**To:** design team
**Subject:** kick-off, USB 3.0 vacuum feedthrough on KF40

Laboratories keep asking how to run a USB camera or instrument inside a vacuum chamber from a computer in the room. We'll offer a passive, gas-tight feedthrough: a KF40 flange with a USB 3.0 Standard-A socket on each side.

**Fits**
- KF40 to ISO 2861: 55 mm outside, 3 mm rim, 15° clamp face, centering recess 41.2 mm across and 2.5 mm deep. Keep the recess clear down to 36 mm diameter for the ring.
- The instrument's own lead plugs in on the chamber side. We may specify the lead to the computer.
- Both plugs must seat fully, even with bulky grips.

**Size**
- At most 36 mm long and 130 g.
- On the vacuum side, at most 15 mm past the sealing face and 25 mm across.

**Duty**
- Atmosphere outside, 1e-7 mbar inside. Helium leak below 1e-8 mbar·l/s on every unit.
- Stored at −20 °C, baked at 100 °C.
- 5 Gbit/s signalling; 5 V at 0.9 A.
- Plugs pushed in with 35 N and pulled out with 10 N. Someone will also tug a cable sideways: 10 N, 30 mm out from the socket.
- Cable shield bonded to the flange, signal ground kept apart from it.
- No paint or grease on the vacuum side.

**Business**
- 500 a year. This is a premium laboratory item: tightness comes before cost, but cost still counts.
- We are a small vacuum-fittings machine shop. The volume won't pay for moulds or press tools, and assembly is bench work by a few technicians.

---

## What the brief really asks

The flange is fixed by its standard. The hard part is taking nine conductors and a shield through a vacuum wall without a leak and without spoiling a 5 Gbit/s signal. Ordinary USB sockets leak through their slots and round their contacts, so the barrier has to lie behind them.

Loads on whatever fills the wall:

- Atmosphere: 0.1 MPa over a 19.6 mm circle = 30 N, towards the chamber.
- Air-side plug pushed in under vacuum: 30 + 35 = 65 N, same way.
- Chamber-side plug pushed in with the chamber open: 35 N, the other way.
- Sideways tug: 10 N acts 40.5 mm from the socket's back. A support near the mouth, 9.6 mm from the back, sees 10 × 40.5 / 9.6 = 42 N.

## Where the gas stops

| Choice | Options | Verdict |
|---|---|---|
| Barrier | Glass-sealed pins between two boards | Bears hotter bakes than we need; nine pins add 18 soldered joints in the signal path |
| | Round board across the bore | Both sockets' tails want the same spots; an 0.8 mm board gives gas only 0.8 mm to cross |
| | **Board along the axis, cast in resin** | 9.4 mm of resin, straight signal path |
| Resin to steel | Plain bore | Resin shrinks away from the wall |
| | **Thin lip with resin on both sides** | Resin shrinks onto the lip's outside |
| Body | One piece | The lip would stand at the bottom of a 22.6 mm bore, with 1.5 mm round it for a tool |
| | **Flange with lip, separate tube** | Lip is turned in the open |
| Socket | 14 mm body | 36 − 28 − 1.6 leaves 6.4 mm of resin |
| | **10.5 mm body** | 9.4 mm of resin in 32 mm |

The length adds up as two sockets (21 mm), two 0.8 mm floors behind them and 9.4 mm of resin: 32 mm.

## Making shrinkage close the seal

Filled epoxy expands by up to 21 ppm/K, steel by about 17. Cooling from a 120 °C post-cure to −20 °C, the resin shrinks more than a 19.6 mm steel diameter by up to 4 ppm/K × 140 K × 19.6 mm = 11 µm. In a plain bore that opens a gap. Round the outside of a lip it is a grip.

The lip is 0.8 mm thick and 4 mm long, thin enough to follow the resin inwards. A 1.5 mm ring of resin surrounds it. The tube's bore gets a release film, because resin stuck to the tube would pull off the lip. The rigid bore behind the lip may part; I don't count it as a seal.

A groove 2 mm wide and 19.4 mm across keys the resin both ways. Its shoulder takes the 35 N outward push at 35 / 41 mm² = 0.9 MPa.

## A vacuum wall without a weld

Flange, vacuum boss and lip are one piece of 304. The tube is welded to the flange's back outside the seal, so that weld needn't be gas-tight.

The vacuum boss is 21 mm across and 12 mm high. The tube is 25.4 mm across. Carried out to 40 mm, its wall would weigh about 100 g instead of 12.

## Two sockets, two ways to keep resin out

**Vacuum side.** A disc glued to the socket's back slides down the 18 mm bore to a step 3.5 mm above the sealing face. That sets the mouth flush and shuts off the room in front. The step bears 65 N on a ring of 53 mm²: 1.2 MPa.

**Air side.** The latch fingers and an earthing leaf need free space beside the shell, so this socket sits in a cup. Its rim stands 5.5 mm above the resin, as a margin against froth.

## The link board

The board is 15 × 8.4 × 0.8 mm. It stops 0.5 mm short of each floor, so resin covers its cut ends and gas can't enter the glass weave. A jig therefore sets the length. All tracks are buried, and 5.4 mm lies between the two rows of tail ends, most of it bare laminate that the resin bonds to.

The sockets stand back to back with their tongues on the same side. The SuperSpeed pairs run straight, so pins 5 and 6 meet 9 and 8. This undoes the crossing in an A-to-A lead. Power and USB 2.0 lines are brought back to their own numbers.

## Shield and cable tugs

A buried ring joins the two shells. A sprung leaf presses on the air shell and bonds it to the steel; I estimate 1 to 2.3 N, still to be tested.

The window in the vacuum boss leaves the shell 0.1 mm a side. The end cap leaves 0.15 mm on the air side.

## Pieces and how we make them

| Piece | Material | Process | What it asks of the shape |
|---|---|---|---|
| Flange | Stainless steel 304 | Turned in two chuckings; window wire cut | Sealing face and rim in one chucking, lip and bores in the other |
| Housing | Stainless steel 304 | Bored and parted from tube | Stock outside; 0.6 mm rim to roll |
| End cap | Stainless steel 304 | Laser cut | Flat, 1 mm sheet |
| Earth spring | Stainless spring steel 301 | Laser cut, leaf formed over a mandrel | Inside radius four thicknesses |
| Dam disc | Aluminium 6061-T6 | Turned, then milled | Corner reliefs in the slot |
| Resin dam | Aluminium 6061-T6 | Milled from bar in two set-ups | 2 mm corner radius in the room |
| Link board | FR4, six layers | Bought as etched panels | Only pads on the faces |
| Sealing plug | Cast epoxy, silica filled | Degassed, poured in place under vacuum | Open from the air end |

**Bought:** two short straddle-mount USB 3.0 Standard-A receptacles, rated 1.8 A and 105 °C. Their sizes behind the mating face are assumed; disc, cup and board must be checked against the maker's drawing before release.

None of this needs a mould or press tool.

## Order of assembly

1. Weld the tube to the flange, passivate and clean. Blast the lip, put the release film in the tube and prime the lip.
2. Glue disc and cup to the sockets' backs. Solder both sockets to the board in a jig, wash and test the lines.
3. With the air end up, put glue on the disc's step, then slide this insert in onto a dummy plug standing in the window.
4. Pour resin to 2 mm above the lip. Lay the cap in loose to centre the air socket during the cure.
5. Cycle from −20 to 100 °C, then leak test.
6. Fit earth spring and cap, roll the rim over, and test the circuit.

## Check against the brief

| Target | Verdict |
|---|---|
| KF40 faces; recess clear to 36 mm | Met; clear to 35 mm, and the rim is 3 mm where the clamp face, carried on past a small bevel, meets it |
| Length 36 mm, mass 130 g | Met: 32 mm, 110 g |
| Vacuum side 15 × 25 mm | Met: 12 × 21 mm |
| Plugs seat fully | Met; both mouths flush with the ends |
| Leak rate; 1e-7 mbar | To be tested |
| −20 to 100 °C | Materials met (socket 105 °C in use and reflow grade for the 120 °C post-cure, resin Tg at least 125 °C); seal to be tested |
| 5 Gbit/s | To be tested |
| 0.9 A | Contacts met at 1.8 A; track heating to be tested |
| 35 N push | Met: 1.2 MPa on the step, 0.9 MPa on the groove; filled epoxy bears tens of MPa below its Tg |
| 10 N pull | To be tested; the forks see 10 N / 0.96 mm² = 10 MPa |
| Sideways tug | To be tested; a centred air mouth moves 0.15 mm, or 0.25 mm if the cap sits off centre, before the cap helps |
| Shield bonded, ground apart | To be tested on every unit |
| Instrument's own lead | To be tested with the data rate |
| No paint or grease | Met |
| No moulds or press tools | Met |
| 500 a year by hand | To be tested; about ten a week, cured in batches |
| Cost | Not costed; to be worked out for 500 a year before release |

Weak spots:

- The lip seal is unproven. Near 100 °C the shrink grip falls to 1.6 µm at best and the bond must do the work. Trial units must hold helium while hot, or the lip has to change.
- The seal depends on the release film being applied properly. Step 1 needs an inspection of the film.
- The computer needs a crossed A-to-A lead that also carries 5 V and the USB 2.0 pair. Many such leads leave these out, so we specify ours.
- Polarity within the SuperSpeed pairs is inverted; the receivers must correct it.
- The flat contacts are brass under their plating, so some zinc sits on the vacuum side. We must find a socket with bronze ones, or ask the buyer whether zinc may stay.
- A worn socket can't be replaced; the unit is scrapped. I have yet to ask the buyer how many matings it must last.

design.py (build123d, millimetres) builds the pieces and their assembly, and ends with product, the parts list, where each made piece names the folder of its shop programs. Its other words: bodies: what moves as one, the first standing still; joins: how the copies of a body hold; order: each copy with the way it comes from, and how far; stands: false if it is held, hung or bolted down; mounted: what a wall, door or bench holds; set: formed after fitting; part_of: the larger machine; in_place: wound, tied or threaded where it sits; yearly: how many are made in a year; spec: the ratings, loads, sizes and flows of such a product; tolerances: datums, sizes and fits that matter, by piece.

FILE: design.py
"""KF40 USB 3.0 vacuum feedthrough: two sockets on a link board, potted in a welded stainless body."""
from math import radians, sin, tan

from build123d import *


# Flange: KF40 to ISO 2861
FLANGE_D = 55
RECESS_D = 41.2
RECESS_DEEP = 2.5
LAND_D = 35
RIM_T = 3  # where the clamp face, carried on past the bevel, meets the rim
TAPER = 15  # clamp face
FLANGE_T = 5
RIM_LAND = 1.8  # from the sealing face to the bevel on the rim's back edge
RIM_BEVEL = 0.7
EDGE = 0.2  # edge break
TAPER_D = FLANGE_D - 2 * (FLANGE_T - RIM_T) / tan(radians(TAPER))
BEVEL_DEEP = RIM_T + RIM_BEVEL * tan(radians(TAPER))

# Vacuum boss and sealing lip, in one piece with the flange: heights from the sealing face
VAC_BOSS_D, VAC_BOSS_H = 21, 12
END_T = 1.5  # end wall
VAC_BORE = 15  # the vacuum socket stands free in it
RESIN_BORE = 18
KEY_D, KEY_W, KEY_Z = 19.4, 2, -3.5  # groove that keys the resin
SPIGOT_D, SPIGOT_H = 22.5, 1  # centres the housing
LIP_T, LIP_L = 0.8, 4  # the resin shrinks onto the lip's outside: this is the seal
LIP_D = RESIN_BORE + 2 * LIP_T
LIP_Z = -(FLANGE_T + SPIGOT_H + LIP_L)

# Housing: heights from the air end
FACE_Z = 20  # sealing face
LENGTH = FACE_Z + VAC_BOSS_H
AIR_BOSS_D, HOUSING_L = 25.4, FACE_Z - FLANGE_T
AIR_BORE = 22.6
CAP_SEAT_D, CAP_T = 24.2, 1
BEAD_W, BEAD_H = 0.5, 0.4  # the rim, rolled over the cap

# Socket: USB 3.0 Standard-A receptacle; heights from the back of its shell
# The sizes behind the mating face are assumed for a short straddle-mount type
MOUTH_W, MOUTH_H, MOUTH_DEEP = 12.5, 5.12, 8.9
SHELL_T, SHELL_R = 0.3, 0.35
SHELL_W, SHELL_H = MOUTH_W + 2 * SHELL_T, MOUTH_H + 2 * SHELL_T
SOCKET_L = 10.5  # short body
BASE_T = SOCKET_L - MOUTH_DEEP
TONGUE_W, TONGUE_T, TONGUE_Y = 11, 1.8, 0.1
TIP_Z = SOCKET_L - 0.2
CONTACT_W, CONTACT_T = 1, 0.2
FLAT_X = (4, 2, 0, -2, -4)  # pins 5 to 9, centred at the standard's pitch
FLAT_L = 2.8
SPRING_X = (-3.5, -1, 1, 3.5)  # pins 1 to 4
CREST_Z, CREST_H, CREST_RAMP = 5.2, 0.35, 1.2  # of the spring contacts
RAIL_DEEP, RAIL_START, RAIL_END = 0.8, 0.6, 6.8  # room behind the spring contacts
FINGER_X, FINGER_W, FINGER_SLIT = 2.8, 1.6, 0.3  # fingers that latch the plug
LATCH_Z, LATCH_H, LATCH_RAMP = 7.8, 0.55, 1
FINGER_ROOT = 2.5
SPACER_H = 2.4  # tail spacer and solder forks
TAIL_W, TAIL_L = 0.5, 2.8

# Windows
WINDOW_PLAY, WINDOW_R = 0.2, 0.2
WINDOW_W, WINDOW_H = SHELL_W + WINDOW_PLAY, SHELL_H + WINDOW_PLAY
CAP_PLAY, CAP_WINDOW_PLAY = 0.2, 0.3
CAP_D = CAP_SEAT_D - CAP_PLAY
CAP_WINDOW_W, CAP_WINDOW_H = SHELL_W + CAP_WINDOW_PLAY, SHELL_H + CAP_WINDOW_PLAY

# Earth spring
EARTH_T, EARTH_R, EARTH_WINDOW_H = 0.2, 0.8, 11
LEAF_W, LEAF_L, LEAF_LEAN = 3, 4.5, 6  # bears on the shell between two latch fingers
FLARE_L, FLARE = 1.2, 45  # leads the leaf over the shell's mouth
LEAF_FREE = 8  # degrees that the leaf is bent further than it sits
LEAF_Y = SHELL_H / 2 + EARTH_T + EARTH_R + LEAF_L * sin(radians(LEAF_LEAN))
EARTH_Z = BEAD_H + CAP_T
LEDGE_Z = EARTH_Z + EARTH_T

# Resin dam, dam disc, link board and sealing plug
DAM_WALL, DAM_R, DAM_L = 0.8, 2, 8
DAM_PLAY = 0.2  # filled with glue
FINGER_ROOM = 1.5  # for the latch fingers and the earth spring's leaf
DAM_ROOM_W, DAM_ROOM_H = SHELL_W + DAM_PLAY, SHELL_H + 2 * FINGER_ROOM
SLOT_H, SLOT_R = SPACER_H + DAM_PLAY, 0.5
DISC_D, DISC_LEAD = RESIN_BORE - 0.1, 0.4
SEAT_H, SEAT_DEEP = SHELL_H + DAM_PLAY, 2  # takes the back of the vacuum socket
STEP_Z = VAC_BOSS_H - SOCKET_L + SEAT_DEEP  # the atmosphere presses plug and disc onto this step
BOARD_W, BOARD_T = 15, 0.8
BOARD_GAP = 0.5  # lets a jig set the length, and resin seal the board's cut ends
BOARD_L = LENGTH - 2 * (SOCKET_L + DAM_WALL + BOARD_GAP)
RESIN_Z = 8  # level of the resin, poured with the air end up: well over the lip, far under the dam's rim

SOCKETS = [Location((0, 0, LENGTH - SOCKET_L)), Location((0, 0, SOCKET_L), (0, 180, 0))]  # vacuum, air
BOARD_AT = Location((0, -BOARD_T / 2, LENGTH / 2), (-90, 0, 0))
FLATS = [socket * Pos(x, 0, 0) for socket in SOCKETS for x in FLAT_X]
SPRINGS = [socket * Pos(x, 0, 0) for socket in SOCKETS for x in SPRING_X]
UP = (Align.CENTER, Align.CENTER, Align.MIN)
DOWN = (Align.CENTER, Align.CENTER, Align.MAX)


def make_flange():
    """KF40 flange with the vacuum boss and the sealing lip: a wall with no seam. The sealing face is z = 0."""
    r = FLANGE_D / 2
    with BuildPart() as flange:
        with BuildSketch(Plane.XZ):
            Polygon((0, 0), (0, -FLANGE_T), (TAPER_D / 2, -FLANGE_T), (r - RIM_BEVEL, -BEVEL_DEEP),
                    (r, -RIM_LAND), (r, 0), align=None)
        revolve(axis=Axis.Z)
        chamfer(flange.faces().sort_by(Axis.Z)[-1].edges(), EDGE)
        with BuildSketch():  # groove for the centering ring
            Circle(RECESS_D / 2)
            Circle(LAND_D / 2, mode=Mode.SUBTRACT)
        extrude(amount=-RECESS_DEEP, mode=Mode.SUBTRACT)
        Cylinder(VAC_BOSS_D / 2, VAC_BOSS_H, align=UP)
        Cylinder(SPIGOT_D / 2, FLANGE_T + SPIGOT_H, align=DOWN)
        Cylinder(LIP_D / 2, -LIP_Z, align=DOWN)
        with Locations((0, 0, LIP_Z)):
            Cylinder(RESIN_BORE / 2, STEP_Z - LIP_Z, align=UP, mode=Mode.SUBTRACT)
        Cylinder(VAC_BORE / 2, VAC_BOSS_H - END_T, align=UP, mode=Mode.SUBTRACT)
        with Locations((0, 0, KEY_Z)):
            Cylinder(KEY_D / 2, KEY_W, align=UP, mode=Mode.SUBTRACT)
        rims = flange.edges().group_by(Axis.Z)
        chamfer(rims[0] + rims[-1], EDGE)
        with BuildSketch(Plane.XY.offset(VAC_BOSS_H)):
            RectangleRounded(WINDOW_W, WINDOW_H, WINDOW_R)
        extrude(amount=-END_T, mode=Mode.SUBTRACT)
    return flange.part


def make_housing(rolled=True):
    """Tube that guards the seal and the air socket. Until it is rolled, the bead's metal stands straight up."""
    seat = CAP_SEAT_D / 2
    end = 0 if rolled else -BEAD_W * BEAD_H / (AIR_BOSS_D / 2 - seat)
    with BuildPart() as housing:
        with Locations((0, 0, end)):
            Cylinder(AIR_BOSS_D / 2, HOUSING_L - end, align=UP)
        chamfer(housing.edges().sort_by(Axis.Z)[0], EDGE)
        Cylinder(AIR_BORE / 2, HOUSING_L, align=UP, mode=Mode.SUBTRACT)
        with Locations((0, 0, LEDGE_Z)):
            Cylinder(seat, LEDGE_Z - BEAD_H, align=DOWN, mode=Mode.SUBTRACT)
            Cylinder(seat - BEAD_W if rolled else seat, LEDGE_Z - end, align=DOWN, mode=Mode.SUBTRACT)
        chamfer(housing.edges().group_by(Axis.Z)[-1].sort_by(SortBy.RADIUS)[0], EDGE)  # clears the spigot's root
    return housing.part


def make_end_cap():
    """Centres the mouth of the air socket and takes a side pull on its cable."""
    with BuildPart() as cap:
        with BuildSketch():
            Circle(CAP_D / 2)
            RectangleRounded(CAP_WINDOW_W, CAP_WINDOW_H, WINDOW_R, mode=Mode.SUBTRACT)
        extrude(amount=CAP_T)
    return cap.part


def make_earth_spring():
    """Shim, clamped under the cap, whose leaf bonds the USB shield to the steel body."""
    radius = EARTH_R + EARTH_T / 2
    with BuildPart() as spring:
        with BuildSketch():
            Circle(CAP_D / 2)
            Rectangle(CAP_WINDOW_W, EARTH_WINDOW_H, mode=Mode.SUBTRACT)
        extrude(amount=EARTH_T)
        with BuildLine(Plane.YZ):
            root = Line((EARTH_WINDOW_H / 2, EARTH_T / 2), (LEAF_Y, EARTH_T / 2))
            knee = CenterArc(root @ 1 + (0, radius), radius, -90, LEAF_LEAN - 90)
            Line(knee @ 1, knee @ 1 + knee % 1 * LEAF_L)
            crest = CenterArc(knee.arc_center + knee % 1 * LEAF_L, radius, 180 + LEAF_LEAN, -LEAF_LEAN - FLARE)
            Line(crest @ 1, crest @ 1 + crest % 1 * FLARE_L)
        with BuildSketch(Plane.XZ.offset(-EARTH_WINDOW_H / 2)):
            Rectangle(LEAF_W, EARTH_T, align=UP[1:])
        sweep()
    return spring.part


def tail_slot():
    """Passes the tail spacer and the forks, with a relief for the cutter at each corner."""
    with BuildPart() as slot:
        with BuildSketch():
            Rectangle(DAM_ROOM_W, SLOT_H)
            with GridLocations(DAM_ROOM_W - 2 * SLOT_R, 0, 2, 1):
                SlotCenterToCenter(SLOT_H, 2 * SLOT_R, rotation=90)
        extrude(amount=-DAM_WALL)
    return slot.part


def dam_outside():
    """The room that the dam takes in the resin."""
    with BuildPart() as block:
        with BuildSketch(Plane.XY.offset(-DAM_WALL)):
            RectangleRounded(DAM_ROOM_W + 2 * DAM_WALL, DAM_ROOM_H + 2 * DAM_WALL, DAM_R + DAM_WALL)
        extrude(amount=DAM_WALL + DAM_L)
    return block.part


def make_resin_dam():
    """Cup that keeps resin out of the air socket."""
    with BuildPart() as dam:
        add(dam_outside())
        with BuildSketch():
            RectangleRounded(DAM_ROOM_W, DAM_ROOM_H, DAM_R)
        extrude(amount=DAM_L, mode=Mode.SUBTRACT)
        add(tail_slot(), mode=Mode.SUBTRACT)
    return dam.part


def make_dam_disc():
    """Guides the vacuum socket down the bore, sets it flush and shuts its room against the resin."""
    with BuildPart() as disc:
        with Locations((0, 0, -DAM_WALL)):
            Cylinder(DISC_D / 2, DAM_WALL + SEAT_DEEP, align=UP)
        chamfer(disc.edges().sort_by(Axis.Z)[-1], DISC_LEAD)  # lead-in and glue trap
        with BuildSketch():
            RectangleRounded(DAM_ROOM_W, SEAT_H, SLOT_R)
        extrude(amount=SEAT_DEEP, mode=Mode.SUBTRACT)
        add(tail_slot(), mode=Mode.SUBTRACT)
    return disc.part


def make_link_board():
    with BuildPart() as board:
        Box(BOARD_W, BOARD_L, BOARD_T, align=UP)
    return board.part


def make_sealing_plug():
    """Epoxy cast round the board and the tails and over the lip. It parts from the housing, and so shrinks freely."""
    with BuildPart() as plug:
        with Locations((0, 0, RESIN_Z)):
            Cylinder(AIR_BORE / 2, HOUSING_L - SPIGOT_H - RESIN_Z, align=UP)
            Cylinder(LIP_D / 2, LENGTH - SOCKET_L - DAM_WALL - RESIN_Z, align=UP)
        for insert, places in ((make_flange(), [(0, 0, FACE_Z)]), (dam_outside(), SOCKETS[1:]),
                               (make_link_board(), [BOARD_AT]), (solder_forks(), SOCKETS),
                               (make_flat_contact(), FLATS), (make_spring_contact(), SPRINGS)):
            with Locations(*places):
                add(insert, mode=Mode.SUBTRACT)
    return plug.part


def solder_forks():
    """The shell's two legs, which straddle the board."""
    with BuildPart() as forks:
        with GridLocations(MOUTH_W + SHELL_T, 0, 2, 1):
            Box(SHELL_T, SPACER_H, TAIL_L, align=DOWN)
        with Locations((0, 0, -DAM_WALL)):
            Box(BOARD_W, BOARD_T, TAIL_L, align=DOWN, mode=Mode.SUBTRACT)
    return forks.part


def make_socket_shell():
    wall, tip = MOUTH_H / 2, LATCH_Z + LATCH_RAMP
    with BuildPart() as shell:
        with BuildSketch():
            RectangleRounded(SHELL_W, SHELL_H, SHELL_R)
            Rectangle(MOUTH_W, MOUTH_H, mode=Mode.SUBTRACT)
        extrude(amount=SOCKET_L)
        with BuildSketch(Plane.XZ):  # slits round the fingers
            with Locations((-FINGER_X, FINGER_ROOT), (FINGER_X, FINGER_ROOT)):
                Rectangle(FINGER_W + 2 * FINGER_SLIT, tip - FINGER_ROOT + FINGER_SLIT, align=UP[1:])
                Rectangle(FINGER_W, tip - FINGER_ROOT, align=UP[1:], mode=Mode.SUBTRACT)
        extrude(amount=SHELL_H, both=True, mode=Mode.SUBTRACT)
        with BuildSketch(Plane.YZ.offset(-FINGER_X), Plane.YZ.offset(FINGER_X)):
            Polygon((wall, LATCH_Z - LATCH_RAMP), (wall, tip), (wall - LATCH_H, LATCH_Z), align=None)
            mirror(about=Plane.YZ)
        extrude(amount=FINGER_W / 2, both=True)
        add(solder_forks())
    return shell.part


def contact(path):
    """A strip whose front face follows a path of (y, z) points."""
    with BuildPart() as strip:
        with BuildSketch(Plane.YZ):
            Polygon(*[(y + CONTACT_T, z) for y, z in path], *reversed(path), align=None)
        extrude(amount=CONTACT_W / 2, both=True)
        with GridLocations(TAIL_W + CONTACT_W, 0, 2, 1):  # the tail is narrower
            Box(CONTACT_W, SPACER_H, TAIL_L, align=DOWN, mode=Mode.SUBTRACT)
    return strip.part


def make_flat_contact():
    """SuperSpeed contact: bare at the tongue's tip, moulded in behind the rails."""
    tail, buried, front = BOARD_T / 2, TONGUE_Y + RAIL_DEEP + 2 * CONTACT_T, TONGUE_Y
    return contact([(tail, -TAIL_L), (tail, 0), (buried, BASE_T), (buried, RAIL_END),
                    (front, TIP_Z - FLAT_L), (front, TIP_Z)])


def make_spring_contact():
    """Power and USB 2.0 contact: a leaf whose crest stands in the plug's way."""
    tail = -BOARD_T / 2 - CONTACT_T
    return contact([(tail, -TAIL_L), (tail, 0), (TONGUE_Y, RAIL_START), (TONGUE_Y, CREST_Z - CREST_RAMP),
                    (TONGUE_Y - CREST_H, CREST_Z), (TONGUE_Y, CREST_Z + CREST_RAMP)])


def contact_set():
    """The nine contacts of one socket."""
    flat, spring = make_flat_contact(), make_spring_contact()
    return [Pos(x, 0, 0) * flat for x in FLAT_X] + [Pos(x, 0, 0) * spring for x in SPRING_X]


def make_socket_insulator():
    with BuildPart() as insulator:
        Box(MOUTH_W, MOUTH_H, BASE_T, align=UP)
        with Locations((0, TONGUE_Y + TONGUE_T / 2, 0)):
            Box(TONGUE_W, TONGUE_T, TIP_Z, align=UP)
        with Locations(*[(x, TONGUE_Y + RAIL_DEEP / 2, RAIL_START) for x in SPRING_X]):
            Box(CONTACT_W + CONTACT_T, RAIL_DEEP, RAIL_END - RAIL_START, align=UP, mode=Mode.SUBTRACT)
        add(contact_set(), mode=Mode.SUBTRACT)
    return insulator.part


def make_tail_spacer():
    """Sets the nine tails and plugs the slot in the dam or the disc."""
    with BuildPart() as spacer:
        Box(MOUTH_W, SPACER_H, DAM_WALL, align=DOWN)
        add(contact_set(), mode=Mode.SUBTRACT)
    return spacer.part


if __name__ == "__main__":
    shell, insulator = make_socket_shell(), make_socket_insulator()
    spacer, flat, spring = make_tail_spacer(), make_flat_contact(), make_spring_contact()
    assembly = Compound(children=[
        Location((0, 0, FACE_Z)) * make_flange(),  # Flange-1
        Location() * make_housing(),  # Housing-1
        Location((0, 0, BEAD_H)) * make_end_cap(),  # End cap-1
        Location((0, 0, EARTH_Z)) * make_earth_spring(),  # Earth spring-1
        Location() * make_sealing_plug(),  # Sealing plug-1
        BOARD_AT * make_link_board(),  # Link board-1
        SOCKETS[0] * make_dam_disc(),  # Dam disc-1
        SOCKETS[1] * make_resin_dam(),  # Resin dam-1
        *[place * shell for place in SOCKETS],  # Socket shell
        *[place * insulator for place in SOCKETS],  # Socket insulator
        *[place * spacer for place in SOCKETS],  # Tail spacer
        *[place * flat for place in FLATS],  # Flat contact
        *[place * spring for place in SPRINGS],  # Spring contact
    ])


def soldered(n):
    """The copies of socket n that are soldered to the board."""
    rows = (("Flat contact", len(FLAT_X)), ("Spring contact", len(SPRING_X)))
    return [f"Socket shell-{n}"] + [f"{name}-{(n - 1) * count + i + 1}" for name, count in rows for i in range(count)]


def dammed_socket(n, back):
    """Socket n gets its dam from behind."""
    return {"group": f"socket {n}", "steps": [
        {"put": [*soldered(n), f"Socket insulator-{n}", f"Tail spacer-{n}"]},
        {"put": [DAMS[n]], "from": [0, 0, back], "travel": 15}]}


DAMS = {1: "Dam disc-1", 2: "Resin dam-1"}
ON_SEALING_FACE = [(FLANGE_D + RECESS_D) / 4, 0, 0]
ON_RECESS_WALL = [RECESS_D / 2, 0, -RECESS_DEEP / 2]
ON_WINDOW = [[u * WINDOW_W / 2, v * WINDOW_H / 2, VAC_BOSS_H - END_T / 2] for u, v in ((1, 0), (-1, 0), (0, 1), (0, -1))]
ROOM_ENDS = [{"at": [u * DAM_ROOM_W / 2, 0, SEAT_DEEP / 2], "place": 0.03} for u in (1, -1)]
SOCKET = "USB 3.0 Standard-A receptacle, short body, straddle mount for a 0.8 mm board, 9 pins, 1.8 A, 500 V AC, 105 C, reflow grade"
product = {
    "name": "KF40 USB 3.0 vacuum feedthrough",
    "yearly": 500,
    "pieces": {
        "Flange": {"folder": "flange", "material": "stainless steel 304", "finish": "stainless"},
        "Housing": {"folder": "housing", "material": "stainless steel 304", "finish": "stainless", "set": True},
        "End cap": {"folder": "end_cap", "material": "stainless steel 304", "finish": "stainless"},
        "Earth spring": {"folder": "earth_spring", "material": "stainless spring steel 301", "finish": "stainless"},
        "Sealing plug": {"folder": "sealing_plug", "material": "cast epoxy", "finish": "black plastic"},
        "Link board": {"folder": "link_board", "material": "FR4", "finish": "green plastic"},
        "Resin dam": {"folder": "resin_dam", "material": "aluminium 6061-T6", "finish": "aluminium"},
        "Dam disc": {"folder": "dam_disc", "material": "aluminium 6061-T6", "finish": "aluminium"},
        "Socket shell": {"bought": SOCKET, "material": "stainless steel 304", "finish": "nickel", "grams": 0.9},
        "Socket insulator": {"bought": SOCKET, "material": "LCP", "finish": "#009be6 plastic", "grams": 0.4},
        "Tail spacer": {"bought": SOCKET, "material": "LCP", "finish": "#009be6 plastic", "grams": 0.04},
        "Flat contact": {"bought": SOCKET, "material": "brass", "finish": "copper", "grams": 0.02},
        "Spring contact": {"bought": SOCKET, "material": "phosphor bronze", "finish": "copper", "grams": 0.014},
    },
    "bodies": {"body": []},
    "joins": [
        ["Housing-1", "Flange-1", "weld"],  # 0.5 laser fillet all round, outside the vacuum seal; no bead drawn
        *[[copy, "Link board-1", "solder"] for n in (1, 2) for copy in soldered(n)],
        # Glue: non-sag vacuum epoxy paste for 1e-9 mbar and 120 C, such as Torr Seal; it sets before the pour
        *[[DAMS[n], f"{name}-{n}", "glue"] for n in (1, 2) for name in ("Socket shell", "Socket insulator", "Tail spacer")],
        ["Dam disc-1", "Flange-1", "glue"],  # on the step, far from the window and the fingers
        # The plug takes no separate glue: the resin bonds to all but the housing, which has a release film
        *[["Sealing plug-1", copy, "glue"] for copy in ("Flange-1", "Link board-1", *DAMS.values())],
        *[["Sealing plug-1", copy, "glue"] for n in (1, 2) for copy in (*soldered(n), f"Tail spacer-{n}")],
        ["Housing-1", "End cap-1", "stake"],  # the rolled rim clamps the cap and the earth spring on the ledge
    ],
    "order": [
        {"put": ["Flange-1"]},
        {"put": ["Housing-1"], "from": [0, 0, -1], "travel": 10},
        dammed_socket(1, -1),
        dammed_socket(2, 1),
        {"group": "insert", "steps": [  # soldered in a jig: a nest for the board, a dummy plug and a stop for each mouth
            {"put": ["Link board-1"]},
            {"put": ["@socket 1"], "from": [0, 0, 1], "travel": 10},
            {"put": ["@socket 2"], "from": [0, 0, -1], "travel": 10}]},
        {"put": ["@insert"], "from": [0, 0, -1], "travel": 40},  # onto a dummy plug that stands in the window
        {"put": ["Sealing plug-1"], "in_place": "poured"},  # the cap, laid in loose, centres the air socket while the resin cures
        {"put": ["Earth spring-1"], "from": [0, 0, -1], "travel": 15},
        {"put": ["End cap-1"], "from": [0, 0, -1], "travel": 10},  # after the leak test; then the rim is rolled
    ],
    "tolerances": {
        "Flange": {"general": "ISO 2768-mK", "datums": [ON_SEALING_FACE, ON_RECESS_WALL], "features": [
            {"at": ON_SEALING_FACE, "place": 0.05, "ra": 0.8},
            {"at": ON_RECESS_WALL, "size": "H10"},
            {"at": [FLANGE_D / 2, 0, -RIM_LAND / 2], "size": "h9"},
            {"at": [(RECESS_D + LAND_D) / 4, 0, -RECESS_DEEP], "place": 0.05},
            {"at": [SPIGOT_D / 2, 0, -FLANGE_T - SPIGOT_H / 2], "size": "h9"},
            {"at": [RESIN_BORE / 2, 0, STEP_Z - 1], "size": "H9"},
            *[{"at": side, "place": 0.02} for side in ON_WINDOW]]},  # passes a shell that is 0.1 over size
        "Housing": {"general": "ISO 2768-mK", "features": [
            {"at": [AIR_BORE / 2, 0, HOUSING_L - 1], "size": "H9"},
            {"at": [CAP_SEAT_D / 2, 0, EARTH_Z - CAP_T / 2], "size": "H9"}]},
        "Dam disc": {"general": "ISO 2768-fH", "features": [{"at": [DISC_D / 2, 0, 0], "size": "h9"}, *ROOM_ENDS]},
        "Resin dam": {"general": "ISO 2768-fH", "features": ROOM_ENDS},
        "End cap": {"general": "ISO 2768-fH"}, "Earth spring": {"general": "ISO 2768-fH"}},
    "stands": False,  # the user's KF clamp holds it on the chamber
    "mounted": ["Flange-1"],
    "part_of": "vacuum chamber",
    "spec": {
        "size": [FLANGE_D, FLANGE_D, LENGTH], "grams": 110,
        "mates": [["Flange-1", "KF40 flange", [0, 0, FACE_Z], [0, 0, 1]],
                  ["Socket shell-1", "USB-A socket", [0, 0, LENGTH], [0, 0, 1]],
                  ["Socket shell-2", "USB-A socket", [0, 0, 0], [0, 0, -1]]],
        "vacuum": ["Flange-1", "Sealing plug-1", "Dam disc-1", "Socket insulator-1", "Tail spacer-1", *soldered(1)],
        "mbar": 1e-7, "bar": 1, "bake_c": 100, "range_c": [-20, 100], "celsius": [-20, 100], "volts": 5,
        "leak_mbar_l_s": 1e-8,  # helium, on every unit, after a cycle over the whole range of temperature
        "host_lead": "USB 3.0 A to A, SuperSpeed pairs crossed, VBUS, D+ and D- wired straight",
        "loads": [{"on": "Socket insulator-1", "newtons": 35, "way": [0, 0, -1]},  # a plug is pushed in
                  {"on": "Socket insulator-2", "newtons": 35, "way": [0, 0, 1]},
                  {"on": "Socket shell-1", "newtons": 10, "way": [0, 0, 1]},  # a plug is pulled out
                  {"on": "Socket shell-2", "newtons": 10, "way": [0, 0, -1]},
                  {"on": "Sealing plug-1", "newtons": 35, "way": [0, 0, 1]}],  # the atmosphere
    },
}
